Subject: Camera quadcopter for hobby photographers

Hello,

Our customers photograph houses, gardens and outings, and want a camera quadcopter that they can unpack and fly without training. We expect to sell 40,000 a year. With its propellers off it must fit a case compartment of 310 x 300 mm, 170 mm high. Ready to fly, it may weigh 1.05 kg at most.

We want 12 minutes of hover on one charge, and at full throttle a lift of at least 1.5 times its weight, so that it can cope with wind. The battery must come out without tools and charge on its own from any USB-C charger.

The picture matters most. The camera must look from 30 degrees above level to straight down, turn 30 degrees to each side without turning the aircraft, and keep the horizon level when the aircraft leans 30 degrees. It should follow at 90 degrees a second, and rotor vibration must not show. The picture is recorded on board and sent live to a phone. The aircraft should hold its place outdoors and indoors, and sense obstacles ahead.

It flies in dry weather from 0 to 35 °C. People land badly: allow for a 10 g landing on one side first, with half that force sideways. It must stand on a 10 degree slope in any direction, and the camera must stay 10 mm off a flat floor however it hangs when the power is off.

The maker is a plastics moulder with a small assembly line. Moulds for plastic parts may have one side slide at most, and nobody should have to solder inside the aircraft.

Regards,
Product manager, outdoor cameras

**Design reasoning**

**What the brief fixes**

I set a mass budget of 830 g. Hover then takes 0.83 x 9.81 / 4 = 2.0 N from each rotor. A 10 g landing on one skid is 81 N, or 41 N a leg, with 20 N sideways. The battery, about 205 g, pushes on its tray with 20 N.

**Fixed arms and room between the propellers**

Folding arms would pack smaller, but need four hinges with motor leads flexing through them. Fixed arms already fit the case: the rotors stand 240 mm apart across and 230 mm fore and aft, with pods 39 mm wide, so the airframe is 279 x 269 mm.

The propellers are 180 mm across, which leaves 50 mm between the closest discs. At 220 mm only 10 mm would be left. At 150 mm, hover power, which goes with one over the diameter, would rise from an estimated 150 W to 180 W.

**Motors wound for a small propeller**

Full throttle is 12,000 rpm at 0.072 N m, with 0.087 N m at peak. A 2212 motor of 1,250 rpm per volt needs 12,000 / 1,250 = 9.6 V for that speed, which leaves 3 V of a full three-cell pack's 12.6 V to drive current. A 1,000 winding would need 12 V and leave almost nothing. Hover is at about 8,400 rpm, so full lift is (12,000 / 8,400)² = 2.0 times the weight.

The motors drive directly, without gears or encoders. Four M3 screws hold each on a 2 mm seat. The propellers are glass-filled nylon. The clockwise ones have left-hand cap nuts, and all the threads have a locking patch.

**A shell that is also the frame**

A separate frame under a cover would add mass and a second set of fixings. Instead, two PC-ABS shells with 1.8 mm walls meet 112 mm above the floor, and twelve screws from below close body and arms into tubes. A rotor's 4.2 N at 85 mm is 0.36 N m. A tube about 26 mm across with this wall has a section modulus near 770 mm³, so it sees about 0.5 MPa. The speed controller inside sets the arm's size, not strength.

Each arm holds its own 44 x 17 mm speed controller, near its root. The tail is open for the battery. The upper shell ends over that opening in a thin edge, which is a place to watch in drop tests.

**Keeping the camera level without play**

Turning to the side, levelling and tilting need three axes. Geared servos lose: 0.2 degrees of play behind a 3.6 mm lens moves the picture 0.013 mm on the sensor, which is several pixels. All three axes therefore use direct-drive motors on pairs of 5 x 8 x 2.5 mm bearings, bonded under preload, with Hall sensors for the angle.

The neck comes down 22 mm behind the pitch axis, so the roll motor sits straight behind the camera and no link reaches over it. The price is imbalance in yaw. About 50 g ahead of the axis asks 0.05 x 9.81 x 0.022 x sin 30° = 5.4 mN m when the aircraft leans. The yaw motor has 6 mm of iron and gives 10 mN m. Roll and pitch need an estimated 1.6 and 1.3 mN m, and their 3 mm motors give 6.

The links are die-cast aluminium, because set screws and the bored seats of the motors need metal. The motor bases and hubs are turned. Without power the gimbal goes limp, and a drum could swing down to about 10 mm off the floor, less what the dampers sag. Two lugs cast on the yoke therefore meet the neck at 39 degrees of roll. Four silicone dampers, 9 mm long between their plates, hang the gimbal from the tray. They are soft enough to swing at under half the rotors' rate, by estimate. In a hard landing the plate drops 1.2 mm onto cups in the shell before a damper can pull out.

**Battery aft, skids short**

The camera hangs at the front, so the 114 x 42 x 27 mm pack lies aft to balance it. The skids stay short and forward: their foremost point is 7 mm behind the lens front, out of a level view. This costs stability backward. The centre of mass is about 22 mm ahead of the rear ground contact and 105 mm up, so the aircraft tips at atan(22 / 105) = 12 degrees. Longer runners would help, but I keep the short ones for as long as the pack stays this light.

Each skid is hollow PC-ABS, welded from two halves. At its weakest section, the root of the spigot in the socket, bending is 20 x 78 + 41 x 11.5 = 2,030 N mm on 110 mm³, or 18 MPa. The material yields near 50.

**Power that stays on in the air**

Three 2.7 Ah cells hold 11.1 x 2.7 = 30 Wh. All drives at peak draw 50 A, and the cells give 20 x 2.7 = 54 A. The pack's protector opens only the charging path, so it can't stop the rotors. Of the pack's protection, only the 70 A fuse can cut the flight path, and the flight board limits the throttle. The XT60 connector is rated 30 A, with 60 A for peaks, so full throttle has to be brief. The USB-C charger is inside the pack.

**Heat, aerials and leads**

The video module gives off 2.5 W in a closed shell. A plastic floor would trap that heat, so the belly plate is die-cast aluminium with ribs, and the module lies on it with a thermal pad. I estimate 30 degrees over still air. On a 35 °C day that would make 65 °C, which can burn a finger at the power switch in the plate. While the rotors rest, the flight board therefore holds the module to half its power, for about 15 degrees; recordings then reach the phone more slowly.

The satellite receiver looks up through the plastic hood. The compass sits low in a rear leg, away from the power leads, and two aerials run down other legs. A flow and height sensor looks down behind the gimbal, and an infrared sensor looks ahead through the nose lens. The gimbal's leads pass through 3 mm sleeves in the hollow shafts. 5 V and 3.3 V leads have different plugs.

**Tools for 40,000 a year**

This volume pays for a mould for every plastic part. Walls lean for draft, and openings in the shells are shut off on sloping faces, so no slides are needed there. Only the leg socket has one, for its cross screw. The matching holes in the skids slope by about 19 degrees to the mould's draw, so they must be drilled. The die-cast links do use slides, but they aren't plastic parts. Motors, bearings, lens, modules, cells and screws are bought.

**Assembly and service**

Skids, nose, tray and belly plate go into the lower shell first. The gimbal is wired and tested on the bench, then goes up through the belly. Its three screws and its plugs are reached through a window in the tray. The flight board later covers that window, so to take the gimbal off, the top has to be opened and the flight board lifted first. Motors, speed controllers and flight board are soldered into one loom on the bench and laid in from above. Then the top closes.

**Check against the brief**

- Case, 310 x 300 x 170 mm: met. It is 279 x 269 mm, and 151 mm high even with propellers and nuts on.
- Unpack and fly without training: open. The propellers go on with a pin spanner, and either kind fits any motor, though the wrong one pushes down. They need a quick lock that takes only the right kind, and then a trial with beginners.
- Mass, 1.05 kg: open. The budget is 830 g, but the parts may add up to about 930 g, and the changes for hover and lift may take all the rest. The sum must be checked again with them.
- Hover, 12 minutes: missed in practice. 30 Wh / 150 W is 12 minutes to a flat pack, and about 10 with a landing reserve. At 930 g it would be less. Larger cells, propellers and motors have to be worked out together, within the 120 g left up to 1.05 kg. The heavier pack will also need runners that reach further aft.
- Lift, 1.5 times: 2.0 on a full pack. An estimated 1.6 on a nearly spent one would fall to 1.4 at 930 g, a miss. The motors must be sized for 1.5 there at the final mass, and may then draw more than the plug allows, so the flight board must hold them to its 60 A. To be tested.
- Battery out without tools: met, with two squeeze latches. Charging from any USB-C charger is provided for, to be tested.
- Camera angles: met in hover, with 30 up, 90 down, and 30 each way in yaw and roll. When the aircraft leans forward by 30 degrees, the camera reaches only level, and when it leans back as far, only 60 degrees down. Unless the buyer, who is still to be asked, needs the full range only in hover, the pitch axis must turn from 60 degrees up to 120 down. The camera must then also sit further forward, or the nose would hide much of the upward view. Tilted fully up, it sees the front propellers in the corners of the picture, so a longer lens or a tighter crop has to be worked out. The 90 degrees a second and the vibration are to be tested.
- Recording, live picture, holding place, obstacles: provided for, to be tested. The radio range is not established.
- 0 to 35 °C: to be tested, with the video module near 50 °C at rest, and at full power in the rotors' wind. The motors have no seals, so dry weather is a real limit.
- 10 g landing: 18 MPa in the leg, or about 23 at 1.05 kg. The whole aircraft is to be tested.
- 10 degree slope: met by estimate with the present pack. Backward is the worst direction, at 12 degrees. With the heavier pack it would be missed on the present runners.
- Camera 10 mm off the floor: met. Rolled by 30 degrees, the lowest drum is 16 mm up. Limp against its stop at 39 degrees, it is 43 - 30.7 x sin 39° - 13 x cos 39° = 13.6 mm up, or 12.4 mm if the dampers sag by the full 1.2 mm to their cups.
- One slide at most, no soldering inside: met, with the skids' screw holes drilled.
- 40,000 a year: the processes suit it.

**Not yet in the model below**

- Cells, propellers, motors and runners: they hold up release, as hover and lift hang on them.
- Propeller lock, pitch travel with the camera's place, and lens or crop: to be settled before release too.

design.py (build123d, millimetres) builds the pieces and their assembly, and ends with product, the parts list, where each made piece names the folder of its shop programs. Its other words: bodies: what moves as one, the first standing still; joins: how the copies of a body hold; joints: a tree, each at 0 in the pose drawn; after: joints that move first; holds_by: the pair that keeps a setting, or hand, or load; cables: drawn only; order: each copy with the way it comes from, and how far; show: about six seconds of the product at work; comes_out: pulls right out; limbs: a latch, tab or flap that bends as part of its piece; yearly: how many are made in a year; spec: the ratings, loads, sizes and flows of such a product; drives: what moves each axis; tools: tool points with their payload; balances: it walks, flies, swims or balances. Part 1 of 3:

FILE: design.py
import functools
import math

from build123d import *

# The nose points to -y; x = y = 0 is the middle of the four rotors.

# Airframe
SEAM = 112  # height of the joint between the shells
WALL = 1.8
MOTOR_X, MOTOR_Y = 120, 115
POD_R = 19.5
BELLY = 83
HULL_WIDEST = -62
# Waterlines: height from the seam, nose y, half width, tail y, half width of the tail
HULL = [(BELLY - SEAM, -84, 17, 8, 15), (-27.6, -96, 29, 28, 22), (-25, -106, 37, 44, 25), (-21, -114, 43, 62, 27), (-14, -124, 49, 83, 30), (-7, -130, 52, 86, 32), (0, -132, 53, 87, 33),
        (7, -130, 52, 86, 32), (14, -122, 48, 83, 30), (19, -110, 41.5, 58, 24), (23, -96, 30, 14, 15), (25.4, -81, 15, -28, 8), (26, -68, 5, -52, 3)]
# Arm sections: distance from the motor's axis, half width, height above and depth below the seam, fullness
POD = [(0, POD_R, 9.8, 13, 0.75), (4, 19.1, 9.8, 13, 0.74), (8, 17.9, 9.7, 13, 0.72), (12, 15.9, 9.5, 12.8, 0.69), (17, 13, 9, 12.3, 0.65), (23, 11, 8.6, 11.8, 0.62)]
ARM = {-1: POD + [(40, 11.5, 9.6, 12.6, 0.6), (58, 14.8, 11.4, 16.5, 0.63), (76, 19, 13, 21.5, 0.67), (104, 19, 12.5, 20, 0.62)],
       1: POD + [(55, 11.5, 10.2, 12.3, 0.6), (85, 13.5, 12.2, 14, 0.6), (110, 15.5, 14, 17.5, 0.6), (135, 17, 14.6, 20, 0.6), (190, 14, 11, 16, 0.6)]}
SWEEP = {-1: 25, 1: 56}  # front and rear arms, from the x axis
ROOT_BLEND = {-1: 9, 1: 14}
CORNERS = [(1, -1), (-1, -1), (-1, 1), (1, 1)]  # side and end of rotors 1 to 4; 1 and 3 turn clockwise

# Skids
SKID_Y = -42
LEG_TOP = (56, 54.5, 78)  # middle of the seam between leg and socket, from the skid's middle
LEG_LEAN = (20, 17)  # outward, and fore or aft
# Leg sections: x, distance from the skid's middle, z, diameter
RUNNER_X, RUNNER_D, RUNNER_BEND = 67.5, 9, 8
LEG = [(*LEG_TOP, 14), (61, 58.3, 63, 11.5), (65, 60.5, 43, 9.8), (67, 61.3, 27, 9.2), (RUNNER_X, 61.3, RUNNER_D / 2 + RUNNER_BEND, RUNNER_D)]
SOCKET_H, SOCKET_R, SOCKET_WAY = 15, 11, 6.5
LEG_WALL = 1.6
COMPASS, COMPASS_Z, COMPASS_RIBS = (1.6, 4.4, 12), 25, (67.8, 8)  # in a rear leg, far from the power leads; face and spacing of the ribs that carry it
TENON, TENON_CONE = (6.3, 5.6, 8.5), 0.35  # radius at the root and the tip, length; height of its seat
SOCKET_SCREW_R, CROSS_SCREW = 6.2, Pos(7.1, 0, 5.5) * Rot(0, 90, 0)

# Fastenings: thread-forming screws of 2.2 and 1.7
PILOT, SMALL_PILOT = 1.85, 1.4
CLEAR, SMALL_CLEAR = 2.5, 2
BOSS, SMALL_BOSS = 5, 3.8
WELL = 4.8  # takes a screw's head
ARM_SCREWS = {-1: (22, 43), 1: (22, 58)}  # from the motor's axis
BODY_SCREWS = [(38, -50), (31, 36)]
REVEAL, LIP = 0.3, 1.2
COVE = 0.8  # radius of the inside corners between moulded walls
SHUT_OFF = 4  # lean of the faces on which the halves of a mould shut

# Hood and nose
HOOD = [(0, -24), (14, -24), (31, -40), (36.5, -70), (36.5, -104), (31, -118), (24.5, -127), (24.5, -140), (12, -141), (0, -141)]
DECK, DECK_FRONT, DECK_T = 124, -96, 1.6  # floor under the hood
HOOD_SCREWS = [(19, -86), (16, -42)]
DECK_HOLE = (-44.5, 8)  # y and diameter of the way for the satellite module's lead
NOSE_BEZEL, NOSE_LIGHT = (25.5, 18, 104.6), (21, 16.3, 107.6)  # half width above and below, lower edge
NOSE_SHELF, NOSE_SCREW = 106.3, (10.5, -118)
OBSTACLE, OBSTACLE_Y, OBSTACLE_Z = (6.6, 1, 4.8), -124.9, 109.4  # board of the distance sensor, its face and its level beam through the clear middle of the nose lens
CHEEK, CHEEK_WAY, CHEEK_D = (18.6, -107, 88.7), (0.15, -0.45, -0.88), 9

# Belly
PLATE_W, PLATE_Y, PLATE_R, PLATE_TOP, PLATE_T = 43, (-92.5, 20), 15, 82.5, 1.6
PLATE_RIM = (1.5, 0.7)  # width and height of the bead round its edge
FINS, FIN_PITCH, FIN = 5, 4, (30, 1.5, 2)  # cooling ribs under the video module: length, root, height
PLATE_SCREWS = [(17.5, -48), (16.5, 8)]
SHELL_GATE = (18, -20)  # the plate has a dimple over the scar of the lower shell's sprue
BLOCK_Y, BLOCK, BLOCK_BOTTOM = -41, (27, 19), 69
MODULE_POST, MODULE_Z, MODULE_CLEAR = 4.4, 85.3, 2.2  # posts tapped M2 for the video and height modules
VIDEO_Y, VIDEO_SCREW, VIDEO_CHIP = -17, (9.5, 11), (12, 13, 1.8)
HEIGHT_Y, HEIGHT_SCREW, HEIGHT_EYES = 3, 9, (3.4, 4.8)  # well behind the gimbal; place and diameter of its two eyes
SWITCH_Y, SWITCH_Z, SWITCH_SCREW = 12.5, 86.7, 7.5

# Rotors
MOTOR_Z, MOTOR_D, MOTOR_H = 111, 28, 26
MOTOR_HOLES = [Vector(r, 0).rotate(Axis.Z, a) for r, a in ((8, 45), (9.5, 135), (8, 225), (9.5, 315))]  # M3 on the 16 and 19 cross of 22xx motors
MOTOR_SEAT_T = 2
CAP_D, CAP_Z, CAP_BARB, BUTTON_D = 25, 96.5, 107.2, 11.5
CAP_HOOK = (4.3, 0.7, 0.52)  # width at the root, barb, and where its ramp ends above the ledge
POD_BOARD_Z, POD_BOARD_D, POD_BOARD_SCREW = 102.5, 21.6, 8.6
HUB_Z, HUB_H, BLADE_LEVEL = 140, 6.5, 5
PROP_SHAFT, PROP_PEG_R, PROP_ANGLE = 5, 5.5, 8
NUT_SLEEVE, NUT_H, NUT_D, NUT_ROUND = (7.5, 4.2), 4.5, 17.5, 2.5
NUT_PINS = (4.8, 2, 3)  # place, diameter and depth of the holes for a pin spanner
# Blade sections: radius, leading edge, chord, height of the leading edge, drop to the trailing edge, thickness
BLADE = [(7.8, 3.2, 6.4, 0.2, 0.4, 2.4), (12, 4.2, 9, 0.9, 2.6, 2.3), (18, 6.2, 15, 1.9, 7, 2), (25, 7.5, 18.5, 2.3, 9, 1.8), (40, 8, 19.5, 2.2, 7.4, 1.6),
         (60, 6.5, 16, 1.8, 4.4, 1.4), (78, 4.2, 11.5, 1.5, 2.4, 1.2), (86, 2.4, 8, 1.3, 1.5, 1.1), (90, 0.2, 3.6, 1, 0.65, 1)]

# Inside of the body
TRAY_Z, CRADLE_Z, TRAY_T = 106, 99, 1.6
TRAY_W, TRAY_FRONT, TRAY_RIB = 56, -94, (1.2, 4.5)  # deck, and the ribs under its edges
CRADLE_END, CRADLE_RAIL = 51, 1.5  # end and thickness of the rails beside the battery
TRAY_SCREWS = [(6.5, -99.5, TRAY_Z), (23.5, -71, TRAY_Z), (23.5, -33, TRAY_Z), (27, -4, CRADLE_Z)]
FLIGHT_Y, FLIGHT_Z, FLIGHT_HOLES = -65, 109.5, 30.5  # the usual 30.5 square of flight boards
FLIGHT_BOARD = (50, -28, 36, 1.6)  # width, front and rear edge, thickness
ESC_BOARD, ESC_Z, ESC_HOLES = (44, 17, 1.6), 107, 38
ESC_AT = {-1: 73, 1: 88}  # from the motor's axis
BATTERY_W, BATTERY_H, BATTERY_Y, BATTERY_WALL = 42, 27, (-20, 94), 1.2  # leaves the taped cells 12 % to swell
BAY_CATCH, LATCH_PLAY = 81, 0.6  # the face that the battery's latches hook behind
BAY_HALF, BAY_LEAN = 25.9, 3  # half width of the bay's mouth at the seam, and the lean of its sides below it
BAY_TOP, BAY_ROOF = CRADLE_Z + BATTERY_H + 0.2, (79.5, 130)  # top of the mouth; end and radius of the blunt edge over it
LATCH, LATCH_ROOT = (23.1, 25.4, 1.2, 6.5), 56  # inside and outside of the arm, barb, height; where it starts
CELL, CELL_FRONT = (38, 96, 7.2), -6
CELL_Z = [CRADLE_Z + BATTERY_WALL + (k + 0.5) * CELL[2] for k in range(3)]
XT60_PINS, XT60_BODY = 7.2, (15.6, 8.2)  # XT60 plug
XT60_PLUG, XT60_TABS, XT60_SOCKET = (-1.85, 16.35), (6.75, 6), (8, 7.3)  # XT60PW-M: back, mouth and solder tabs from its pins; XT60PB-F: body and nose
PLUG_Y = FLIGHT_Y + 26
BATTERY_BOARD, BATTERY_BOARD_Y, USB_X, LAMP_X = (39, 24, 1.6), -14, 11, 3.8

# Gimbal
YAW_Y, PITCH_Y, CAMERA_Z = -71, -93, 43
BASE_STEPS = [(36, 75.5), (28, 69.5)]  # diameter and underside of the base's two steps
NECK_D, NECK_Z = 13, (61, 71.1)
MOUNT_Z, MOUNT_T = 95.4, 1.6  # damper plate
MOUNT_WAY, MOUNT_PILOT = 24, (27.8, 2)  # its opening for the plugs, and the ring that centres the cover
DAMPERS, DAMPER_NECK, DAMPER_EAR = (20.5, 15), 5.5, 5.6  # of Shore 30 A, so that the gimbal swings at under half the rotors' rate
CATCH_CUP = (10.8, 8.6, 1.2)  # outside, bore and drop of the cups that the plate lands on before a damper can unbutton
BASE_SCREWS = [Vector(15.7, 0).rotate(Axis.Z, a) for a in (45, 135, 270)]
GIMBAL_BOARD, GIMBAL_BOARD_Z = (30, -20, 38, 1), 96.9  # width, front and rear edge, thickness
DRUM_D, DRUM_IN, PITCH_SEAT, IDLER_SEAT = 26, 19.5, 24.7, 27.4
YOKE_HUB, YOKE_HUB_D, YOKE_BAR, YOKE_H = (23.3, 27.8), 12, 22, 9
YOKE_STOP = (16, 25.4, 10.4)  # place and height of the lugs that meet the yaw arm's neck at 39 degrees of roll
ARM_TAIL = (15.4, 25.9)  # behind the yaw axis
ROLL_RING, ARM_WAY = 6, 58.5  # length of the roll motor's seat, height of the leads' way over it
CAMERA_W, CAMERA_H, CAMERA_L, CAMERA_R, CAMERA_WALL = 38, 34, 33, 11.5, 1.4
BARREL_D, BARREL_FRONT, BEZEL_SEAT, LENS_FRONT = 31, 18.3, 16, 22
CAMERA_SCREW, LENS_SCREW, LENS_SEAT = (9.5, 12.6), 10, -4
# One kind of direct-drive joint for all three axes, measured from its base's shoulder toward the output
JOINT_L, JOINT_BORE, JOINT_PLUG, JOINT_STUB = 10.6, 21, 2.8, 4.5
YAW_LONGER, YAW_STUB, YAW_PLUG, YAW_FLANGE = 3, 8, 25.6, 27.4  # the yaw motor has twice the iron, since the camera hangs ahead of its axis
JOINT_LIP = (22.8, 23.6, 0.9, 1.9)  # neck and lip that a cap snaps over: diameters, depths
JOINT_SHAFT, JOINT_WAY, JOINT_SET, LEAD_IN = 7, 3.2, 1.8, 0.3
JOINT_FLAT = (3.1, 2.4, 2.25)  # the notch that a set screw drives and holds the shaft by: floor, width, middle from the shaft's end
JOINT_WIRE_R, JOINT_WIRE_D = 7.4, 2.5
BEARING, BEARING_SEAT, BEARING_SHOULDER = (5, 8, 2.5), 8.03, 6  # MR85; all rings are bonded, the inner ones while a weight preloads the pair with 5 N
BEARING_Z, SHIM_T = (0.3, 5.8), 0.3  # the shim holds the circlip off all that stands still
STATOR_D, STATOR_BORE, STATOR_Z = 16, 9.5, 4.9
HALL_BOARD = (20, 10.2, 0.8)
SET_SCREW, DRIVER_WAY = (2, 2.5), 3.2  # tightened to 0.05 N m; holes that a driver passes
COLLAR = 11.112  # 7/16 inch square bar, which takes the pitch shaft in the camera
SLEEVE = (3, JOINT_WAY - 0.04, 0.3)  # bore, outside and overhang of the sleeves that keep moving leads off metal edges
PITCH_WIRE = 30  # where the leads enter the drums, above the yoke
DRUM_SCREW = 25  # set screws of the drums, ahead of their lowest point
CAP_SLOT = (3.6, 4.8)  # width and depth of the leads' way into a motor's cap


def even(rows, steps, count):
    """Rows at even steps, on curves that pass through the given ones and never overshoot them."""
    rates = [[(v - u) / h for u, v in zip(a, b)] for a, b, h in zip(rows, rows[1:], steps)]
    slopes = [rates[0], *([2 * p * q / (p + q) if p * q > 0 else 0 for p, q in zip(a, b)] for a, b in zip(rates, rates[1:])), rates[-1]]
    out = []
    for i in range(count):
        s, k = i * sum(steps) / (count - 1), 0
        while k < len(steps) - 1 and s > steps[k]:
            s, k = s - steps[k], k + 1
        t, h = s / steps[k], steps[k]
        out.append([(1 + 2 * t) * (1 - t) ** 2 * a + t * (1 - t) ** 2 * h * p + t * t * (3 - 2 * t) * b + t * t * (t - 1) * h * q
                    for a, b, p, q in zip(rows[k], rows[k + 1], slopes[k], slopes[k + 1])])
    return out


def curve(poles):
    """A smooth curve from the first to the last corner of its control polygon."""
    return Edge.make_bspline(poles, [0] * 3 + list(range(len(poles) - 2)) + [len(poles) - 3] * 3, 3)


def waterline(high, nose, half, tail, tail_half):
    """The control polygon of the body's outline at one height."""
    side = [(0, tail), (0.3 * tail_half, tail), (0.85 * tail_half, tail), (tail_half, tail - 0.3 * tail_half), (0.8 * tail_half + 0.2 * half, 0.65 * tail + 0.35 * HULL_WIDEST),
            (half, 0.4 * tail + 0.6 * HULL_WIDEST), (half, HULL_WIDEST), (0.98 * half, 0.72 * nose + 0.28 * HULL_WIDEST), (0.52 * half, nose)]
    return [Vector(x, y, SEAM + high) for x, y in side + [(-x, y) for x, y in side[:0:-1]]]


@functools.cache
def hull(wall=0):
    """The body without its arms, or the room that a wall leaves in it."""
    net = [waterline(*row) for row in even(HULL, [math.hypot(b[0] - a[0], b[2] - a[2]) for a, b in zip(HULL, HULL[1:])], 17)]
    sections = []
    for below, row, above in zip([net[0], *net], net, [*net[1:], net[-1]]):
        outward = [(above[k] - below[k]).cross((row[(k + 1) % len(row)] - row[k]).normalized() + (row[k] - row[k - 1]).normalized()).normalized() for k in range(len(row))]
        if row is net[0] or row is net[-1]:  # belly and crown are flat
            outward = [Vector(0.1 * n.X, 0.1 * n.Y, math.copysign(1, n.Z)) for n in outward]
        poles = [p - n * wall for p, n in zip(row, outward)]
        sections.append(Wire([curve(poles + poles[:1])]))
    return Solid.make_loft(sections)


def arm_side(half, up, down, full):
    """One side of an arm's section, from its crown to its keel; it is widest at the seam."""
    return [(0, up), (half * full / 3, up), (half * full, up), (half * 0.99, up * full), (half * 1.005, (down - up) * full / 4), (half * 0.99, -down * full), (half * full, -down), (half * full / 3, -down), (0, -down)]


def pod_place(side, end):
    """On a motor's axis at the floor, with +x pointing out along the arm."""
    return Location((side * MOTOR_X, end * MOTOR_Y, 0), 90 - side * (90 - end * SWEEP[end]))


@functools.cache
def arm(end, wall=0):
    """An arm with its round pod, which lies on the origin."""
    rows = [(s * (1 - wall / POD_R) if s < 13 else s, half - wall * (half / POD_R if s < 13 else 1.03), up - wall, down - wall, full) for s, half, up, down, full in ARM[end]]
    rows = even(rows, [math.sqrt(b[0] - a[0]) for a, b in zip(rows, rows[1:])], 20)
    sections = []
    for s, *sizes in rows:
        side = arm_side(*sizes)
        poles = side[:-2] + [(0, side[-1][1])] + [(-y, z) for y, z in side[-3::-1]]
        sections.append(Wire([curve([(-s, y, SEAM + z) for y, z in poles])]))
    rim = sections[0].edge().trim(0, 0.5)
    pod = Solid.revolve(Face(Wire([rim, Edge.make_line(rim @ 1, rim @ 0)])), -180, Axis.Z)
    return Solid.make_loft(sections).fuse(pod)


@functools.cache
def airframe(wall=0):
    """Body and arms blended into one, or the room inside them."""
    body = hull(wall).fuse(*(pod_place(*corner) * arm(corner[1], wall) for corner in CORNERS)).solid()
    for end in (-1, 1):
        roots = [e for e in body.edges() if 15 < abs(e.center().X) < 70 and e.bounding_box().size.Z > 3 and (e.center().Y > SKID_Y) == (end > 0) and e.bounding_box().size.Y < 90]
        body = body.fillet(ROOT_BLEND[end] + wall, roots)
    return body


def socket_plane(side, end):
    """On the seam of a leg, with z up along the leg and x toward the middle of the aircraft."""
    x, y, z = LEG_TOP
    up = Vector(-side * math.tan(math.radians(LEG_LEAN[0])), -end * math.tan(math.radians(LEG_LEAN[1])), 1).normalized()
    inward = Vector(-side, 0, 0)
    return Plane((side * x, SKID_Y + end * y, z), x_dir=inward - up * inward.dot(up), z_dir=up)


def leg_line():
    """Middles, directions and diameters of the rear leg at +x, from its seam down to the runner's bend."""
    rows = even(LEG, [a[2] - b[2] for a, b in zip(LEG, LEG[1:])], 7)
    spots = [Vector(x, SKID_Y + y, z) for x, y, z, d in rows]
    ways = [-socket_plane(1, 1).z_dir, *((b - a).normalized() for a, b in zip(spots, spots[2:])), Vector(0, 0, -1)]
    return spots, ways, [row[3] for row in rows]


@functools.cache
def skid_loop(wall=0):
    """Both legs and the runner of the skid at +x, or the room inside them."""
    spots, ways, sizes = leg_line()
    rings = [Wire.make_circle(d / 2 - wall, Plane(spot, x_dir=Vector(1, 0, 0) - way * way.X, z_dir=way)) for spot, way, d in zip(spots, ways, sizes)]
    middle = spots[-1] - Vector(0, RUNNER_BEND, 0)
    bend = Solid.revolve(Face(rings[-1]), -90, Axis(middle, (1, 0, 0)))
    runner = Solid.make_cylinder(RUNNER_D / 2 - wall, middle.Y - SKID_Y, Plane((RUNNER_X, SKID_Y, RUNNER_D / 2), x_dir=(1, 0, 0), z_dir=(0, 1, 0)))
    half = Solid.make_loft(rings).fuse(bend, runner)
    return half.fuse(half.mirror(Plane.XZ.offset(-SKID_Y)))


def turned(outline):
    """The solid of an outline (radius, z) about z."""
    return Solid.revolve(Face(Wire.make_polygon([(r, 0, z) for r, z in outline])), 360, Axis.Z)


def post(d, z0, z1, draft=0.7):
    """A round boss or core pin of diameter d at z0, which narrows toward z1."""
    return turned([(0, z0), (d / 2, z0), (d / 2 - abs(z1 - z0) * math.tan(math.radians(draft)), z1), (0, z1)])


def rounded(w, l, r, z=0):
    """A rectangle with round corners at a height."""
    outline = Wire.make_rect(w, l, Plane.XY.offset(z))
    return outline.fillet_2d(r, outline.vertices()) if r else outline


def block(w, l, z0, z1, r=0, draft=1):
    """A block of w by l at z0, which narrows toward z1."""
    less = abs(z1 - z0) * math.tan(math.radians(draft))
    return Solid.make_loft([rounded(w, l, r, z0), rounded(w - 2 * less, l - 2 * less, r and r - less, z1)], ruled=True)


def slab(z0, z1):
    """All that lies between two heights."""
    return Solid.make_box(400, 400, z1 - z0, Plane((-200, -200, z0)))


def both(*spots):
    """Places in plan, on both sides."""
    return [(side * x, y) for x, y, *rest in spots for side in (1, -1)]


def along_y(outline, y0, y1, radius=0):
    """The prism of an outline (x, z) from y0 to y1."""
    wire = Wire.make_polygon([(x, y0, z) for x, z in outline])
    if radius:
        wire = wire.fillet_2d(radius, wire.vertices().group_by(Axis.Z)[0])
    return Solid.extrude(Face(wire), (0, y1 - y0, 0))


def seam_plug(inset, z0, z1):
    """The outline at the seam, drawn in by inset, between two heights."""
    face = Face.make_rect(400, 400, Plane.XY.offset(SEAM)).intersect(airframe(inset)).face()
    return Solid.extrude(Pos(0, 0, z0 - SEAM) * face, (0, 0, z1 - z0))


def hollowed(outside, room, level):
    """A half shell from its outside and its room, which are both open at one level."""
    open_side = lambda solid: [f for f in solid.faces().filter_by(Plane.XY) if abs(f.center().Z - level) < 1e-4]
    rim = open_side(outside)[0].cut(*open_side(room))
    return Solid(Shell([*rim.faces(), *(f for solid in (outside, room) for f in solid.faces() - open_side(solid))])).fix()


def shell_screws():
    return both(*BODY_SCREWS) + [tuple((pod_place(*corner) * Pos(-s, 0)).position)[:2] for corner in CORNERS for s in ARM_SCREWS[corner[1]]]


def esc_place(side, end):
    return pod_place(side, end) * Pos(-ESC_AT[end], 0, ESC_Z)


def leg_pad(side, end, inset=0):
    """The collar that brings the shell down to a leg's socket, or the hollow in it."""
    plane = socket_plane(side, end).offset(SOCKET_H + inset)
    top = Plane(plane.origin + Vector(0, 0, 16) + 6 * plane.z_dir, x_dir=plane.x_dir, z_dir=plane.z_dir)
    return Solid.make_loft([Wire.make_circle(SOCKET_R + 0.2 - inset, plane), Wire.make_circle(SOCKET_R + 3.5 - inset, top)], ruled=True)


def leg_seat(side, end, inset=0):
    """The recess that a leg's socket lies in, or the wall behind it."""
    return socket_plane(side, end).offset(SOCKET_H + inset) * post(2 * SOCKET_R + 0.2 + inset, 0, -5 - inset, -28)


def nose_window(shape, grow=0):
    above, below, low = shape
    flare = (above - below) / (SEAM - low)
    side = [(below + grow, low - grow), (above + grow + 2 * flare, SEAM + 2)]
    return along_y(side + [(-x, z) for x, z in side[::-1]], -140, -121, (above - below) * 0.8 if shape == NOSE_BEZEL else 0)


def bay_mouth():
    """The opening in the tail that the battery slides through."""
    sill, (end, r) = CRADLE_Z - 0.2, BAY_ROOF
    side = [(BAY_HALF - (SEAM - sill) * math.tan(math.radians(BAY_LEAN)), sill), (BAY_HALF, SEAM), (BAY_HALF, SEAM + 2), (BAY_HALF - 2.7, BAY_TOP), (BAY_HALF - 2.5, BAY_TOP + 2)]
    return along_y(side + [(-x, z) for x, z in side[::-1]], 60, 92) - Pos(0, end - r) * post(2 * r, BAY_TOP, BAY_TOP + 3, SHUT_OFF)


def cheek_plane():
    """On the skin at the round sensor insert, with z pointing in."""
    return Plane(CHEEK, z_dir=-Vector(CHEEK_WAY))


def pod_pocket(top=MOTOR_Z - MOTOR_SEAT_T):
    return post(CAP_D + 0.2, top, 92, -0.7)


def cap_windows(pocket):
    """Windows in the motor's seat that the pod cap's hooks catch in and the light's leads pass."""
    return [Pos(0, side * (CAP_D / 2 + 0.3)) * block(7, 4.6, CAP_BARB, MOTOR_Z + 1, draft=-1) - pocket for side in (1, -1)]


def spread(solid, spots):
    """Copies of a feature at places in plan."""
    return [Pos(spot) * solid for spot in spots]


def in_pods(*solids):
    return [pod_place(*corner) * solid for corner in CORNERS for solid in solids]


def screw_wells(grow=0):
    return spread(post(WELL + 2 * grow, SEAM - WALL + grow, BELLY - 2, -0.7), shell_screws())


def socket_holes(low=-2.6):
    """In each leg's collar: one for a lead and its plug, two for screws."""
    return [Pos(socket_plane(*corner).from_local_coords((0, across, SOCKET_H + 1))) * post(d, low, 2.6, 0)
            for corner in CORNERS for across, d in ((0, SOCKET_WAY), (SOCKET_SCREW_R, CLEAR + 0.5), (-SOCKET_SCREW_R, CLEAR + 0.5))]


def damper_spots():
    return both((DAMPERS[0], YAW_Y + DAMPERS[1]), (DAMPERS[0], YAW_Y - DAMPERS[1]))


def make_lower_shell():
    rim, seat = SEAM - REVEAL, MOTOR_Z - MOTOR_SEAT_T
    esc_posts = [tuple((esc_place(*corner) * Pos(x, y)).position)[:2] for corner in CORNERS for x, y in both((ESC_HOLES / 2, 0))]
    bosses = [(both(screw), BOSS, screw[2] - TRAY_T, PILOT) for screw in TRAY_SCREWS]
    bosses += [(both(NOSE_SCREW), SMALL_BOSS, NOSE_SHELF - 1.5, SMALL_PILOT), (esc_posts, SMALL_BOSS, ESC_Z, SMALL_PILOT)]
    cup, bore, landing = *CATCH_CUP[:2], MOUNT_Z - MOUNT_T - CATCH_CUP[2]
    with BuildPart() as room:
        add(airframe(WALL))
        add([leg_seat(*corner, 2) for corner in CORNERS if corner[1] > 0], mode=Mode.SUBTRACT)  # the rear seats lie deeper than the wall is thick
        add([leg_pad(*corner, 2) for corner in CORNERS])
        add([*in_pods(post(CAP_D + 3, MOTOR_Z, 95, -1)),  # raised motor seats
             *spread(post(WELL + 2.6, SEAM, BELLY, -0.7), shell_screws()),
             *(boss for spots, d, top, pilot in bosses for boss in spread(post(d, top, BELLY, -0.7), spots)),
             *spread(post(SMALL_BOSS, PLATE_TOP + 5.2, BELLY, -1), both(*PLATE_SCREWS)),
             *spread(post(cup, landing, BELLY, -0.7) - post(bore, landing, BELLY), damper_spots()),
             Pos(0, BAY_CATCH + 5) * block(60, 10, SEAM + 3, 92, draft=-0.5),  # catch face for the battery
             cheek_plane() * turned([(0, 2.2), (6.2, 2.2), (8.2, 0), (0, 0)]), slab(SEAM + LIP, 150)], mode=Mode.SUBTRACT)
    with BuildPart() as skin:
        add([airframe(), *(leg_pad(*corner) for corner in CORNERS),
             Pos(0, sum(PLATE_Y) / 2) * block(PLATE_W + 2, PLATE_Y[1] - PLATE_Y[0] + 2, PLATE_TOP, PLATE_TOP + 4, PLATE_R + 1, -15)])  # seat of the belly plate
        add(slab(rim, 150), mode=Mode.SUBTRACT)
        add(seam_plug(WALL / 2 + 0.1, rim, SEAM + LIP))  # lip that locates the upper shell
    with BuildPart() as shell:
        add(hollowed(skin.part, room.part, SEAM + LIP))
        add([*screw_wells(), *in_pods(pod_pocket(), Pos(-CAP_D / 2, 0) * block(1.4, 3, CAP_Z + 5.5, 92, draft=-1)),  # the notch takes a blade that prises the cap off, and the cap's gate scar
             *(leg_seat(*corner) for corner in CORNERS),
             Pos(0, YAW_Y) * post(BASE_STEPS[0][0] + 3, PLATE_TOP - 1, 89, -1),
             Pos(0, -8) * block(27, 50, PLATE_TOP - 1, 89, 3, -1),  # for what the belly plate carries
             cheek_plane() * post(CHEEK_D + 0.2, -2, 3, 0), nose_window(NOSE_BEZEL), bay_mouth(),
             Pos(0, -128) * block(60, 16, rim, SEAM + 3, draft=0)], mode=Mode.SUBTRACT)
        add([*(hole for spots, d, top, pilot in bosses for hole in spread(post(pilot, top + 0.5, top - 5.6, 0.5), spots)),
             *spread(post(CLEAR, SEAM - 3, SEAM + 1, 0), shell_screws()),
             *in_pods(post(7, seat - 1, MOTOR_Z + 1, 0), *cap_windows(pod_pocket()), *spread(post(3.3, seat - 1, MOTOR_Z + 1, 0), MOTOR_HOLES)),
             *spread(post(SMALL_PILOT, PLATE_TOP - 1, PLATE_TOP + 4.2, 0.5), both(*PLATE_SCREWS)), *socket_holes()], mode=Mode.SUBTRACT)
    return shell.part


def hood_prism(grow, z0, z1, flare=0):
    """The hood's outline, grown all round, between two heights."""
    poles = [Vector(p) for p in HOOD[-1:0:-1] + HOOD[:1] + [(-x, y) for x, y in HOOD[1:-1]]]
    outward = [(poles[(k + 1) % len(poles)] - poles[k - 1]).cross(Vector(0, 0, 1)).normalized() for k in range(len(poles))]
    rings = [[p + n * out + Vector(0, 0, z) for p, n in zip(poles, outward)] for z, out in ((z0, grow), (z1, grow + flare))]
    return Solid.make_loft([Wire([curve(ring + ring[:1])]) for ring in rings], ruled=True)


def ahead_of_deck():
    """All that lies ahead of the tub's open end, which leans forward."""
    return Pos(0, DECK_FRONT, DECK) * Rot(SHUT_OFF, 0, 0) * Solid.make_box(100, 100, 60, Plane((-50, -100, -30)))


def hood_opening():
    """The tub under the hood, and the slot from it to the nose."""
    opening = hood_prism(0, SEAM - 1, 142, 0.3) - (slab(70, DECK) - ahead_of_deck())
    return opening.fillet(COVE, [e for e in opening.edges() if abs(e.center().Z - DECK) < 0.01 and e.center().Y > DECK_FRONT + 1])


def make_upper_shell():
    tub = hood_prism(DECK_T, DECK - DECK_T, 142, 0.3)
    with BuildPart() as room:
        add(airframe(WALL))
        add(tub.fillet(COVE + DECK_T, tub.edges().group_by(Axis.Z)[0]) - ahead_of_deck(), mode=Mode.SUBTRACT)
        fillet([e for e in room.edges() if DECK_FRONT < e.center().Y < HOOD[0][1] and (box := e.bounding_box()).min.Z > DECK + 2 and box.size.X < 42 and box.size.Z > 5], COVE)  # where the tub hangs from the skin
        add([*spread(post(BOSS, SEAM + LIP, 138, -0.7), shell_screws()), slab(70, SEAM + LIP),
             *spread(block(1, 80, CRADLE_Z + BATTERY_H + 0.3, 138, draft=-0.7), both((11, 25)))], mode=Mode.SUBTRACT)  # ribs that guide the battery
    with BuildPart() as skin:
        add(airframe())
        add(slab(70, SEAM), mode=Mode.SUBTRACT)
        add(seam_plug(WALL / 2 - 0.1, SEAM - 1, SEAM + LIP), mode=Mode.SUBTRACT)  # rebate for the lip
    with BuildPart() as shell:
        add(hollowed(skin.part, room.part, SEAM + LIP))
        add(spread(post(BOSS, SEAM + LIP, SEAM), shell_screws()))
        add([hood_opening(), bay_mouth(), *in_pods(post(MOTOR_D + 1.4, SEAM + 4, SEAM + 12, -1)),
             *spread(post(PILOT, SEAM - 1, SEAM + 5.6, 0.5), shell_screws()), *spread(post(CLEAR, DECK - 3, DECK + 1, 0), both(*HOOD_SCREWS)),
             Pos(0, DECK_HOLE[0]) * post(DECK_HOLE[1], DECK - 3, DECK + 1, 0)], mode=Mode.SUBTRACT)
        add(Pos(0, FLIGHT_Y) * (block(28.6, 28.6, DECK, DECK + 2, 2) - block(26.2, 26.2, DECK, DECK + 2, draft=-1)))  # frame round that module
    return shell.part


def make_hood():
    with BuildPart() as room:
        add(hull(WALL))
        with Locations(both(*HOOD_SCREWS)):
            add(post(BOSS, DECK, 138, -1), mode=Mode.SUBTRACT)
    with BuildPart() as hood:
        add(hull())
        add(hood_prism(-0.15, SEAM, 142), mode=Mode.INTERSECT)
        add(room.part, mode=Mode.SUBTRACT)
        with Locations(both(*HOOD_SCREWS)):
            add(post(PILOT, DECK - 1, DECK + 7.5, 0.6), mode=Mode.SUBTRACT)
    return hood.part


def make_nose_bezel():
    with BuildPart() as room:
        add(hull(WALL))
        with Locations((0, -124)):  # shelf for the light board
            add(block(30, 22, NOSE_SHELF - 1.5, NOSE_SHELF, 3), mode=Mode.SUBTRACT)
    with BuildPart() as bezel:
        add(nose_window(NOSE_BEZEL, -0.15))
        with Locations((0, -118)):
            add(block(32, 14, NOSE_SHELF - 1.5, NOSE_SHELF + 1, draft=0))
        add(hull(), mode=Mode.INTERSECT)
        add([room.part, slab(SEAM - REVEAL, 150), nose_window(NOSE_LIGHT)], mode=Mode.SUBTRACT)
        with Locations(both(NOSE_SCREW)):
            add(post(SMALL_CLEAR, NOSE_SHELF - 2, NOSE_SHELF + 1, 0), mode=Mode.SUBTRACT)
    return bezel.part


def make_nose_lens():
    with BuildPart() as lens:
        add(nose_window(NOSE_LIGHT, 1) & hull(WALL + 0.03))  # flange behind the bezel
        add(nose_window(NOSE_LIGHT, -0.1) & hull())
        add([hull(WALL + 1.1), slab(SEAM - REVEAL, 150)], mode=Mode.SUBTRACT)
    return lens.part


def make_sensor_insert():
    """Closes the port in the cheek."""
    r = CHEEK_D / 2
    with BuildPart() as insert:
        with BuildSketch(Plane.XZ):
            with BuildLine():
                Polyline((r - 0.6, 0.2), (r - 0.03, 0.2), (r, 2.2), (5.8, 2.2), (5.8, 3.3), (3.3, 3.3), (2.8, 2.3), (0, 2.3), (0, 1.2))
                TangentArc((0, 1.2), (r - 0.6, 0.2), tangent=(1, 0))  # dished face
            make_face()
        revolve(axis=Axis.Z)
    return insert.part


def video_screws():
    return [(way * VIDEO_SCREW[0], VIDEO_Y + way * VIDEO_SCREW[1]) for way in (1, -1)]


def module_posts():
    """Places and tops of the belly plate's tapped posts."""
    return [(*spot, MODULE_Z) for spot in video_screws() + both((HEIGHT_SCREW, HEIGHT_Y))] + [(*spot, SWITCH_Z) for spot in both((SWITCH_SCREW, SWITCH_Y))]


def plate_openings():
    """The hollow of the block, the dimple, and the holes for gimbal, height sensor and switch."""
    low, room = PLATE_TOP - PLATE_T, block(BLOCK[0] - 2.8, BLOCK[1] - 2.8, PLATE_TOP, BLOCK_BOTTOM + PLATE_T, 4.6, 3)
    return [Pos(0, BLOCK_Y) * room.fillet(1, room.edges().group_by(Axis.Z)[0]), Pos(SHELL_GATE) * post(5.8, PLATE_TOP, PLATE_TOP - 0.5, 15), Pos(0, YAW_Y) * post(BASE_STEPS[0][0] + 2.3, PLATE_TOP, low - PLATE_RIM[1], 4),
            *spread(post(HEIGHT_EYES[1] + 0.6, PLATE_TOP, low, 8), both((HEIGHT_EYES[0], HEIGHT_Y))), Pos(0, SWITCH_Y) * block(8.4, 4.4, PLATE_TOP, low, 1.5, 8)]


@functools.cache
def belly_plate_blank():
    """The casting, without its small holes."""
    low, long, middle, (rim, bead) = PLATE_TOP - PLATE_T, PLATE_Y[1] - PLATE_Y[0], sum(PLATE_Y) / 2, PLATE_RIM
    inset = rim + 0.2
    with BuildPart() as plate:
        with Locations((0, middle)):
            add(block(PLATE_W, long, PLATE_TOP, low - bead, PLATE_R, 4))
            add(block(PLATE_W - 2 * inset, long - 2 * inset, low - bead, low, PLATE_R - inset, 30), mode=Mode.SUBTRACT)
        with Locations((0, BLOCK_Y)):
            add(block(*BLOCK, low, BLOCK_BOTTOM, 6, 1.5))
        fillet(plate.edges().group_by(Axis.Z)[0], 2.5)
        with Locations((0, VIDEO_Y)):
            with GridLocations(0, FIN_PITCH, 1, FINS):
                add(block(*FIN[:2], low, low - FIN[2], 0.6, 6))
        add([Pos(x, y) * post(MODULE_POST, top, PLATE_TOP, -3) for x, y, top in module_posts()])
        fillet([e for e in plate.edges() if round(e.center().Z, 1) in (round(low, 1), PLATE_TOP) and abs(e.center().X) < FIN[0] / 2 + 0.5 and PLATE_Y[0] + PLATE_R < e.center().Y < SWITCH_Y + 1], 0.5)  # roots of block, ribs and posts
        add(plate_openings(), mode=Mode.SUBTRACT)
    return plate.part


def make_belly_plate():
    """With its block and ribs it is the heat sink of the video module, which it holds some 30 degrees over still air at full power, and about 15 at the half power that the flight board allows at rest."""
    with BuildPart() as plate:
        add(belly_plate_blank())
        add(spread(post(SMALL_CLEAR, PLATE_TOP - 3, PLATE_TOP, 0), both(*PLATE_SCREWS)), mode=Mode.SUBTRACT)
        add([Pos(x, y) * post(2, PLATE_TOP - PLATE_T, top, 0) for x, y, top in module_posts()], mode=Mode.SUBTRACT)
    return plate.part


def tray_stop(z):
    """The front of the battery's stop at a height; it leans forward."""
    return BATTERY_Y[0] - TRAY_T + (CRADLE_Z + 2 - z) * math.tan(math.radians(SHUT_OFF))


def cradle():
    """The stop that drops from the tray's deck, and the floor and rails behind it."""
    half, low, under = BATTERY_W / 2 + 0.3, CRADLE_Z - TRAY_T, TRAY_Z - TRAY_T
    front, outside = tray_stop(TRAY_Z) - 3, half + CRADLE_RAIL
    with BuildPart() as room:
        for z, wide in ((CRADLE_Z, half), (TRAY_Z + 2, half + 0.15)):
            with BuildSketch(Plane.XY.offset(z)):
                with Locations((0, tray_stop(z) + TRAY_T)):
                    RectangleRounded(2 * wide, 2 * CRADLE_END, 2 * COVE, align=(Align.CENTER, Align.MIN))
        loft(ruled=True)
        fillet(room.edges().group_by(Axis.Z)[0], COVE)
    with BuildPart() as trough:
        with BuildSketch(Plane.YZ) as side:
            Polygon((front, under), (tray_stop(under), under), (tray_stop(low), low), (CRADLE_END, low), (CRADLE_END, TRAY_Z), (front, TRAY_Z), align=None)
            fillet(side.vertices().sort_by_distance((tray_stop(under), under))[0], COVE)
        extrude(amount=outside + 1, both=True)
        with BuildSketch(Plane.XZ.offset(-CRADLE_END)):
            Polygon((-outside, low), (outside, low), (outside, CRADLE_Z), (outside - 0.12, TRAY_Z), (0.12 - outside, TRAY_Z), (-outside, CRADLE_Z), align=None)
        extrude(amount=CRADLE_END - front, mode=Mode.INTERSECT)
        fillet(trough.edges().group_by(Axis.Z)[0].sort_by(Axis.Y)[:-1], CRADLE_RAIL)
        add(room.part, mode=Mode.SUBTRACT)
    return trough.part


def make_tray():
    """Carries the flight board above, the gimbal's dampers below and the battery behind."""
    step, under, outside = tray_stop(TRAY_Z), TRAY_Z - TRAY_T, BATTERY_W / 2 + 0.3 + CRADLE_RAIL
    ear_x, ear_y, _ = TRAY_SCREWS[-1]
    with BuildPart() as tray:
        with BuildSketch(Plane.XY.offset(TRAY_Z)):
            with Locations((0, (step + TRAY_FRONT) / 2)):
                RectangleRounded(TRAY_W, step - TRAY_FRONT, 3)
            with Locations((0, TRAY_SCREWS[0][1] + 3)):
                RectangleRounded(22, 15, 4)
            with Locations((0, YAW_Y + 6)):  # the gimbal's sockets and screws are reached through this window
                RectangleRounded(24.6, 50, 5, mode=Mode.SUBTRACT)
            with Locations((0, YAW_Y)):
                with Locations(BASE_SCREWS):
                    Circle(2.4, mode=Mode.SUBTRACT)
            with Locations(damper_spots()):
                Circle(DAMPER_NECK / 2, mode=Mode.SUBTRACT)
        extrude(amount=-TRAY_T)
        with Locations(both(((TRAY_W - TRAY_RIB[0]) / 2, (step + TRAY_FRONT) / 2))):
            add(block(TRAY_RIB[0], step - TRAY_FRONT - 6, under, under - TRAY_RIB[1]))
        fillet([e for e in tray.edges().filter_by(Axis.Y) if abs(e.center().Z - under) < 0.01 and abs(abs(e.center().X) + TRAY_RIB[0] - TRAY_W / 2) < 0.01], TRAY_RIB[0] / 2)
        add(cradle())
        with BuildSketch(Plane.XY.offset(CRADLE_Z)):
            with Locations((0, ear_y)):
                SlotOverall(2 * ear_x + 9, 9)
        extrude(amount=-TRAY_T)
        with BuildSketch(Plane.XZ.offset(-ear_y)):  # coves at the roots of the ears
            with Locations(both((outside, CRADLE_Z))):
                Rectangle(2 * COVE, 2 * COVE)
            with Locations(both((outside + COVE, CRADLE_Z + COVE))):
                Circle(COVE, mode=Mode.SUBTRACT)
        extrude(amount=4.5, both=True)
        with BuildSketch(Plane.XY.offset(CRADLE_Z)):
            with Locations((0, -3), (0, 30)):
                RectangleRounded(26, 22, 5)
        extrude(amount=-TRAY_T, mode=Mode.SUBTRACT)
        with Locations((0, FLIGHT_Y)):
            with GridLocations(FLIGHT_HOLES, FLIGHT_HOLES, 2, 2):
                add(post(BOSS, FLIGHT_Z, TRAY_Z, -1))
                add(post(PILOT, FLIGHT_Z + 0.5, under, 0.5), mode=Mode.SUBTRACT)
        for x, y, z in TRAY_SCREWS:
            with Locations(both((x, y))):
                add(post(CLEAR + 0.2, z + 1, z - TRAY_T, 0), mode=Mode.SUBTRACT)
    return tray.part


def make_pod_cap():
    r, skirt, (wide, barb, ramp) = CAP_D / 2, CAP_Z + 4, CAP_HOOK
    with BuildPart() as cap:
        add(post(CAP_D, skirt, CAP_Z, 1.5))
        fillet(cap.edges().group_by(Axis.Z)[0], 1.6)
        add(post(CAP_D - 2.4, skirt, CAP_Z + 1.4, 2), mode=Mode.SUBTRACT)
        hook = turned([(r - 1.2, skirt), (r, skirt), (r, CAP_BARB - 0.08), (r + barb, CAP_BARB + ramp), (r + barb, CAP_BARB + 0.9), (r - 0.1, CAP_BARB + 2.6), (r - 0.8, CAP_BARB + 2.6)])
        leg = turned([(r - 1.2, skirt), (r, skirt), (r - 0.1, MOTOR_Z - MOTOR_SEAT_T), (r - 1.1, MOTOR_Z - MOTOR_SEAT_T)])
        add(hook & block(wide, 40, skirt, MOTOR_Z, draft=SHUT_OFF))  # two hooks, whose ramps let the cap be prised off
        add(leg & block(40, 5, skirt, MOTOR_Z, draft=1))  # two legs that stop on the motor's seat
        with Locations(both((POD_BOARD_SCREW, 0))):
            add(post(SMALL_BOSS - 0.4, POD_BOARD_Z, CAP_Z + 1, -1))
            add(post(SMALL_PILOT, POD_BOARD_Z, POD_BOARD_Z - 4.7, 0.5), mode=Mode.SUBTRACT)
        add(post(BUTTON_D + 0.2, CAP_Z - 1, CAP_Z + 2, 0), mode=Mode.SUBTRACT)
    return cap.part


def make_pod_lens():
    r, low, flange = BUTTON_D / 2, CAP_Z - 1.5, CAP_Z + 1.4
    with BuildPart() as lens:
        add(turned([(0, low), (r - 0.06, low), (r, flange), (r + 0.8, flange), (r + 0.7, POD_BOARD_Z - 0.3), (r - 0.8, POD_BOARD_Z - 0.3), (r - 1.2, low + 1.3), (0, low + 1.3)]))
        fillet(lens.edges().group_by(Axis.Z)[0], 0.6)
    return lens.part


def cross_screw_place(side, end):
    """Where the head of the screw through a socket bears."""
    return socket_plane(side, end).location * CROSS_SCREW


def make_leg_socket():
    root, tip, length = TENON
    floor = length + 1.7
    with BuildPart() as socket:
        with BuildSketch(Plane.XZ):
            with BuildLine():
                ThreePointArc((7.3, 0), (8.75, SOCKET_H / 2), (SOCKET_R, SOCKET_H))
                Polyline((SOCKET_R, SOCKET_H), (SOCKET_R - 1.5, SOCKET_H), (SOCKET_R - 2.9, floor), (SOCKET_WAY / 2, floor), (SOCKET_WAY / 2, length + 0.2), (tip + 0.03, length + 0.2), (root + 0.04, TENON_CONE), (LEG[0][3] / 2, 0), (7.3, 0))
            make_face()
        revolve(axis=Axis.Z)
        with Locations((0, SOCKET_SCREW_R), (0, -SOCKET_SCREW_R)):
            add(post(BOSS - 0.4, SOCKET_H, floor - 0.5, -1))
            add(post(PILOT, SOCKET_H, SOCKET_H - 5.1, 0.5), mode=Mode.SUBTRACT)
        with Locations(CROSS_SCREW):
            add([post(3.5, 0, 5, -1), post(SMALL_CLEAR, 1, -3, 0)], mode=Mode.SUBTRACT)
    return socket.part


def skid_outboard():
    """All that lies outboard of the seam between a skid's halves."""
    spots, plane = leg_line()[0], socket_plane(1, 1)
    line = [plane.from_local_coords((0, 0, 30)), *spots, Vector(RUNNER_X, 0, -20)]
    return along_y([(p.X, p.Z) for p in line] + [(120, -20), (120, line[0].Z)], SKID_Y - 100, SKID_Y + 100)


@functools.cache
def whole_skid():
    root, tip, length = TENON
    planes = [socket_plane(1, end) for end in (1, -1)]
    with BuildPart() as skid:
        add(skid_loop())
        add([plane * turned([(0, 0), (LEG[0][3] / 2 - 0.05, 0), (root, TENON_CONE), (tip, length), (0, length)]) for plane in planes])
        add(skid_loop(LEG_WALL), mode=Mode.SUBTRACT)
        add([plane * turned([(0, -0.3), (root - 1.05, -0.3), (tip - LEG_WALL - 0.6, length + 1), (0, length + 1)]) for plane in planes], mode=Mode.SUBTRACT)
        add([Plane((cross_screw_place(1, end) * Pos(0, 0, -3.6)).position, z_dir=(1, 0, 0)) * post(4, -1.4, 1.5, 2) for end in (1, -1)])  # bosses of the cross screws
    return skid.part


def compass_ribs():
    """Across the channel of both legs."""
    face, apart = COMPASS_RIBS
    rib = Plane.YZ * block(1.5 * RUNNER_D, 1, face, face + RUNNER_D / 2, draft=-1)
    return [Pos(0, SKID_Y + end * LEG[-1][1], COMPASS_Z + way * apart / 2) * rib & skid_loop(LEG_WALL / 2) for end in (1, -1) for way in (1, -1)]


def make_skid_outer():
    """The skid is hollow and welded from two halves."""
    with BuildPart() as half:
        add(whole_skid())
        add(skid_outboard(), mode=Mode.INTERSECT)
        add(compass_ribs())
    return half.part


def make_skid_inner():
    with BuildPart() as half:
        add(whole_skid())
        add(skid_outboard(), mode=Mode.SUBTRACT)
        with Locations([cross_screw_place(1, end) for end in (1, -1)]):
            add(post(SMALL_PILOT, 0, -6, 0), mode=Mode.SUBTRACT)
    return half.part


def blade_rows():
    return even(BLADE, [math.sqrt(b[0] - a[0]) for a, b in zip(BLADE, BLADE[1:])], 15)


def camber(row, t, hand):
    """A point on a section's mean line, t of the chord behind the leading edge; hand is 1 for anticlockwise."""
    radius, lead, chord, high, drop, thick = row
    return Vector(radius, hand * (lead - t * chord), BLADE_LEVEL + high - t * drop + 0.14 * (chord - BLADE[0][2]) * t * (1 - t))


def propeller(hand):
    sections = []
    for row in blade_rows():
        shape = [(1, 0.4), (0.8, 0.2 * row[5] + 0.27), (0.5, 0.5 * row[5]), (0.2, 0.56 * row[5]), (0, 0.2 * row[5] + 0.25)]
        poles = [camber(row, t, hand) + Vector(0, 0, way * half) for way, side in ((1, shape), (-1, shape[::-1])) for t, half in side]
        sections.append(Wire([curve(poles), Edge.make_line(poles[-1], poles[0])]))
    blade = Solid.make_loft(sections)
    with BuildPart() as prop:
        with BuildSketch(Plane.XZ):
            with BuildLine():
                ThreePointArc((7.4, 0), (7.9, 2), (9.6, 3.5))
                ThreePointArc((9.6, 3.5), (10.2, BLADE_LEVEL), (9.3, HUB_H))
                Polyline((9.3, HUB_H), (NUT_SLEEVE[0] / 2 + 0.12, HUB_H), (NUT_SLEEVE[0] / 2 + 0.06, 2), (PROP_SHAFT / 2 + 0.05, 2), (PROP_SHAFT / 2 + 0.05, 0), (7.4, 0))
            make_face()
        revolve(axis=Axis.Z)
        add([blade, Rot(0, 0, 180) * blade])
        with Locations((0, PROP_PEG_R), (0, -PROP_PEG_R)):  # for the adapter's drive pegs
            add(post(1.9, 0, 1.8, 1), mode=Mode.SUBTRACT)
    return prop.part


def make_propeller_cw():
    return propeller(-1)


def make_propeller_ccw():
    return propeller(1)


NUT_OUTLINE = [(NUT_SLEEVE[0] / 2 - 0.3, -NUT_SLEEVE[1]), (NUT_SLEEVE[0] / 2, 0.3 - NUT_SLEEVE[1]), (NUT_SLEEVE[0] / 2, 0), (NUT_D / 2 - 0.3, 0), (NUT_D / 2, 0.3), (NUT_D / 2, NUT_H - NUT_ROUND)]
NUT_HOLE = 7.8

def make_propeller_cap():
    place, d, deep = NUT_PINS
    with BuildPart() as cap:
        with BuildSketch(Plane.XZ):
            with BuildLine():
                Polyline((0, NUT_H), (0, NUT_HOLE - NUT_SLEEVE[1]), (PROP_SHAFT / 2, NUT_HOLE - NUT_SLEEVE[1]), (PROP_SHAFT / 2, -NUT_SLEEVE[1]), *NUT_OUTLINE)
                TangentArc(NUT_OUTLINE[-1], (NUT_D / 2 - NUT_ROUND, NUT_H), tangent=(0, 1))
                Line((NUT_D / 2 - NUT_ROUND, NUT_H), (0, NUT_H))
            make_face()
        revolve(axis=Axis.Z)
        with Locations((place, 0, NUT_H), (-place, 0, NUT_H)):
            add(turned([(0, 0), (d / 2, 0), (d / 2, 0.3 * d - deep), (0, -deep)]), mode=Mode.SUBTRACT)
    return cap.part


def socket_window(way):
    """The part of the window for the battery's socket that lies above or below the weld seam."""
    return Pos(0, BATTERY_Y[0]) * block(XT60_BODY[0] + 1.4, 6, 0, BATTERY_PLUG_Y + way * (XT60_BODY[1] / 2 + 0.2), draft=3.5)


def battery_half(way):
    """Half of the battery's case, from its weld seam at z = 0 up or down."""
    front, rear = BATTERY_Y
    middle, high = (front + rear) / 2, way * BATTERY_H / 2
    with BuildPart() as case:
        with Locations((0, middle)):
            add(block(BATTERY_W, rear - front, 0, high, 3))
        fillet(case.edges().group_by(Axis.Z)[-1 if way > 0 else 0], 2)
        room = Pos(0, middle) * block(BATTERY_W - 2 * BATTERY_WALL, rear - front - 2 * BATTERY_WALL, 0, high - way * BATTERY_WALL, 1.8)
        add(room.fillet(0.8, room.edges().group_by(Axis.Z)[-1 if way > 0 else 0]), mode=Mode.SUBTRACT)
        with Locations(both(*[(BATTERY_W / 2 - 2.2, BATTERY_BOARD_Y + dy) for dy in (-0.65, BATTERY_BOARD[2] + 0.65)])):  # slots for the board
            add(block(3, 1, 0, high - way * 0.8, draft=-0.5))
        add(socket_window(way), mode=Mode.SUBTRACT)
    return case.part


def battery_lip(inset, z0, z1):
    front, rear = BATTERY_Y
    return Pos(0, (front + rear) / 2) * block(BATTERY_W - 2 * inset, rear - front - 2 * inset, z0, z1, 3 - inset, 0)


def make_battery_top():
    with BuildPart() as top:
        add(battery_half(1))
        add(battery_lip(BATTERY_WALL / 2 - 0.03, 0, 1), mode=Mode.SUBTRACT)  # rebate of the weld seam
        with Locations((0, BATTERY_Y[1] - 5, 0)):  # grip ribs
            with GridLocations(0, 2.4, 1, 2):
                add(block(24, 1.2, BATTERY_H / 2, BATTERY_H / 2 + 0.5, draft=15))
    return top.part


def make_battery_bottom():
    inside, outside, barb, high = LATCH
    root, catch, end = LATCH_ROOT, BAY_CATCH - LATCH_PLAY, BATTERY_Y[1] - 2
    with BuildPart() as bottom:
        add(battery_half(-1))
        add(battery_lip(BATTERY_WALL / 2 + 0.03, 0, 0.9) - battery_lip(BATTERY_WALL, 0, 0.9) - socket_window(1))
        with BuildSketch(Plane.XY.offset(-1)) as latch:  # squeezed to pull the battery out
            Polygon((BATTERY_W / 2 - 0.6, root - 4), (outside, root), (outside, catch - 4.4), (outside + barb, catch - 0.7), (outside + barb, catch), (outside, catch),
                    (outside, end), (inside, end), (inside, root + 1.5), (BATTERY_W / 2 - 0.6, root), align=None)
        arm = Solid.extrude_taper(latch.sketch.face(), (0, 0, -high), 0.5)
        add([arm, arm.mirror(Plane.YZ)])
        with Locations((USB_X, BATTERY_BOARD_Y - 1.7)):  # mouth of the USB-C charging socket
            add(block(9.6, 3.8, -BATTERY_H, -BATTERY_H / 2 + 2, 0.6, 0), mode=Mode.SUBTRACT)
        with Locations((LAMP_X, BATTERY_BOARD_Y - 0.7)):  # the charging lamp shines through this hole
            add(post(1.2, -BATTERY_H, -BATTERY_H / 2 + 2, 0), mode=Mode.SUBTRACT)
    return bottom.part


def make_damper():
    """Buttons into the damper plate below and the tray above."""
    free, neck = TRAY_Z - TRAY_T - MOUNT_Z, DAMPER_NECK / 2
    with BuildPart() as damper:
        with BuildSketch(Plane.XZ):
            with BuildLine():
                Polyline((3.8, 0), (neck, 0), (neck, -MOUNT_T), (3.6, -MOUNT_T), (3.6, -MOUNT_T - 0.5), (2.6, -MOUNT_T - 1.6), (1.75, -MOUNT_T - 1.6), (1.9, free / 2),
                         (1.75, free + TRAY_T + 1.6), (2.6, free + TRAY_T + 1.6), (3.6, free + TRAY_T + 0.5), (3.6, free + TRAY_T), (neck, free + TRAY_T), (neck, free), (3.8, free))
                ThreePointArc((3.8, free), (4.5, free / 2), (3.8, 0))
            make_face()
        revolve(axis=Axis.Z)
    return damper.part


def joint_plane(name):
    """On the shoulder of a gimbal motor's base, with z toward its output and x away from the hole for its leads."""
    ahead = Vector(0, -1, 0).rotate(Axis.X, PITCH_WIRE)
    return {"yaw": Plane((0, YAW_Y, NECK_Z[1] + JOINT_L + YAW_LONGER), x_dir=(-1, 0, 0), z_dir=(0, 0, -1)),
            "roll": Plane((0, PITCH_Y + YOKE_HUB[1] + JOINT_L, CAMERA_Z), x_dir=(0, 0, -1), z_dir=(0, -1, 0)),
            "pitch": Plane((-PITCH_SEAT, PITCH_Y, CAMERA_Z), x_dir=ahead, z_dir=(1, 0, 0)),
            "idler": Plane((IDLER_SEAT, PITCH_Y, CAMERA_Z), x_dir=ahead, z_dir=(-1, 0, 0))}[name]


def shaft_plane(name):
    """The same, with x toward the notch in the shaft."""
    plane = joint_plane(name)
    return Plane(plane.origin, x_dir=(0, 1, 0) if name == "pitch" else plane.x_dir, z_dir=plane.z_dir)


def longer(name):
    """How much a motor is longer than the short ones."""
    return YAW_LONGER if name == "yaw" else 0


def shaft_tip(name):
    return JOINT_L + longer(name) + (YAW_STUB if name == "yaw" else JOINT_STUB)


def base_screw_plane(name):
    """On the head of the set screw that locks a base in its ring, with z pointing out."""
    out = Vector(0, 0, -1).rotate(Axis.X, 0 if name == "roll" else -DRUM_SCREW)
    return Plane(joint_plane(name).from_local_coords((0, 0, JOINT_SET)) + out * (JOINT_BORE / 2 - 0.01 + SET_SCREW[1]), z_dir=out)


def shaft_screw_plane(name):
    """On the head of the set screw that bears in a shaft's notch."""
    plane, (floor, wide, back) = shaft_plane(name), JOINT_FLAT
    return Plane(plane.from_local_coords((floor + SET_SCREW[1], 0, shaft_tip(name) - back)), z_dir=plane.x_dir)


def shaft_seat(name):
    """The reamed bore that takes a motor's shaft, with its lead-in."""
    r, face = JOINT_SHAFT / 2, JOINT_L + longer(name)
    return joint_plane(name) * turned([(0, face), (r + LEAD_IN, face), (r, face + LEAD_IN), (r, shaft_tip(name) + 2.5), (0, shaft_tip(name) + 2.5)])


def drum_wire_plane(x):
    """On the pitch axis, with z out along the line on which leads enter a drum."""
    return Plane((x, PITCH_Y, CAMERA_Z), z_dir=-joint_plane("pitch").x_dir)


MOUNT_AT, YAW_ARM_AT, YOKE_AT = Pos(0, YAW_Y, 0), Pos(0, YAW_Y, CAMERA_Z), Pos(0, PITCH_Y, CAMERA_Z)
IDLER_WIRE_X, PITCH_SCREW_X = DRUM_IN + 2.3, shaft_screw_plane("pitch").origin.X


def damper_plate_blank():
    """The casting, without its screw holes."""
    low, (pilot, deep) = MOUNT_Z - MOUNT_T, MOUNT_PILOT
    with BuildPart() as plate:
        with BuildSketch(Plane.XY.offset(MOUNT_Z)) as outline:
            RectangleRounded(37, 37, 8)
            with GridLocations(2 * DAMPERS[0], 2 * DAMPERS[1], 2, 2):
                Circle(DAMPER_EAR)
            fillet(outline.vertices().filter_by(lambda v: abs(math.dist((abs(v.X), abs(v.Y)), DAMPERS) - DAMPER_EAR) < 0.01 and abs(v.X) < DAMPERS[0]), 1.5)
            with GridLocations(2 * DAMPERS[0], 2 * DAMPERS[1], 2, 2):
                Circle(DAMPER_NECK / 2, mode=Mode.SUBTRACT)
        extrude(amount=-MOUNT_T)
        add(post(pilot, low, low - deep, 6))
        with Locations(BASE_SCREWS):
            add(post(4, GIMBAL_BOARD_Z, MOUNT_Z, -3))
        add(post(MOUNT_WAY, low - deep, GIMBAL_BOARD_Z, -5), mode=Mode.SUBTRACT)
    return plate.part


def make_damper_plate():
    """Hangs on the dampers, with the gimbal board above it and the gimbal below."""
    with BuildPart() as plate:
        add(damper_plate_blank())
        with Locations(BASE_SCREWS):
            add(post(SMALL_CLEAR, MOUNT_Z - 2, MOUNT_Z + 2, 0), mode=Mode.SUBTRACT)
    return plate.part
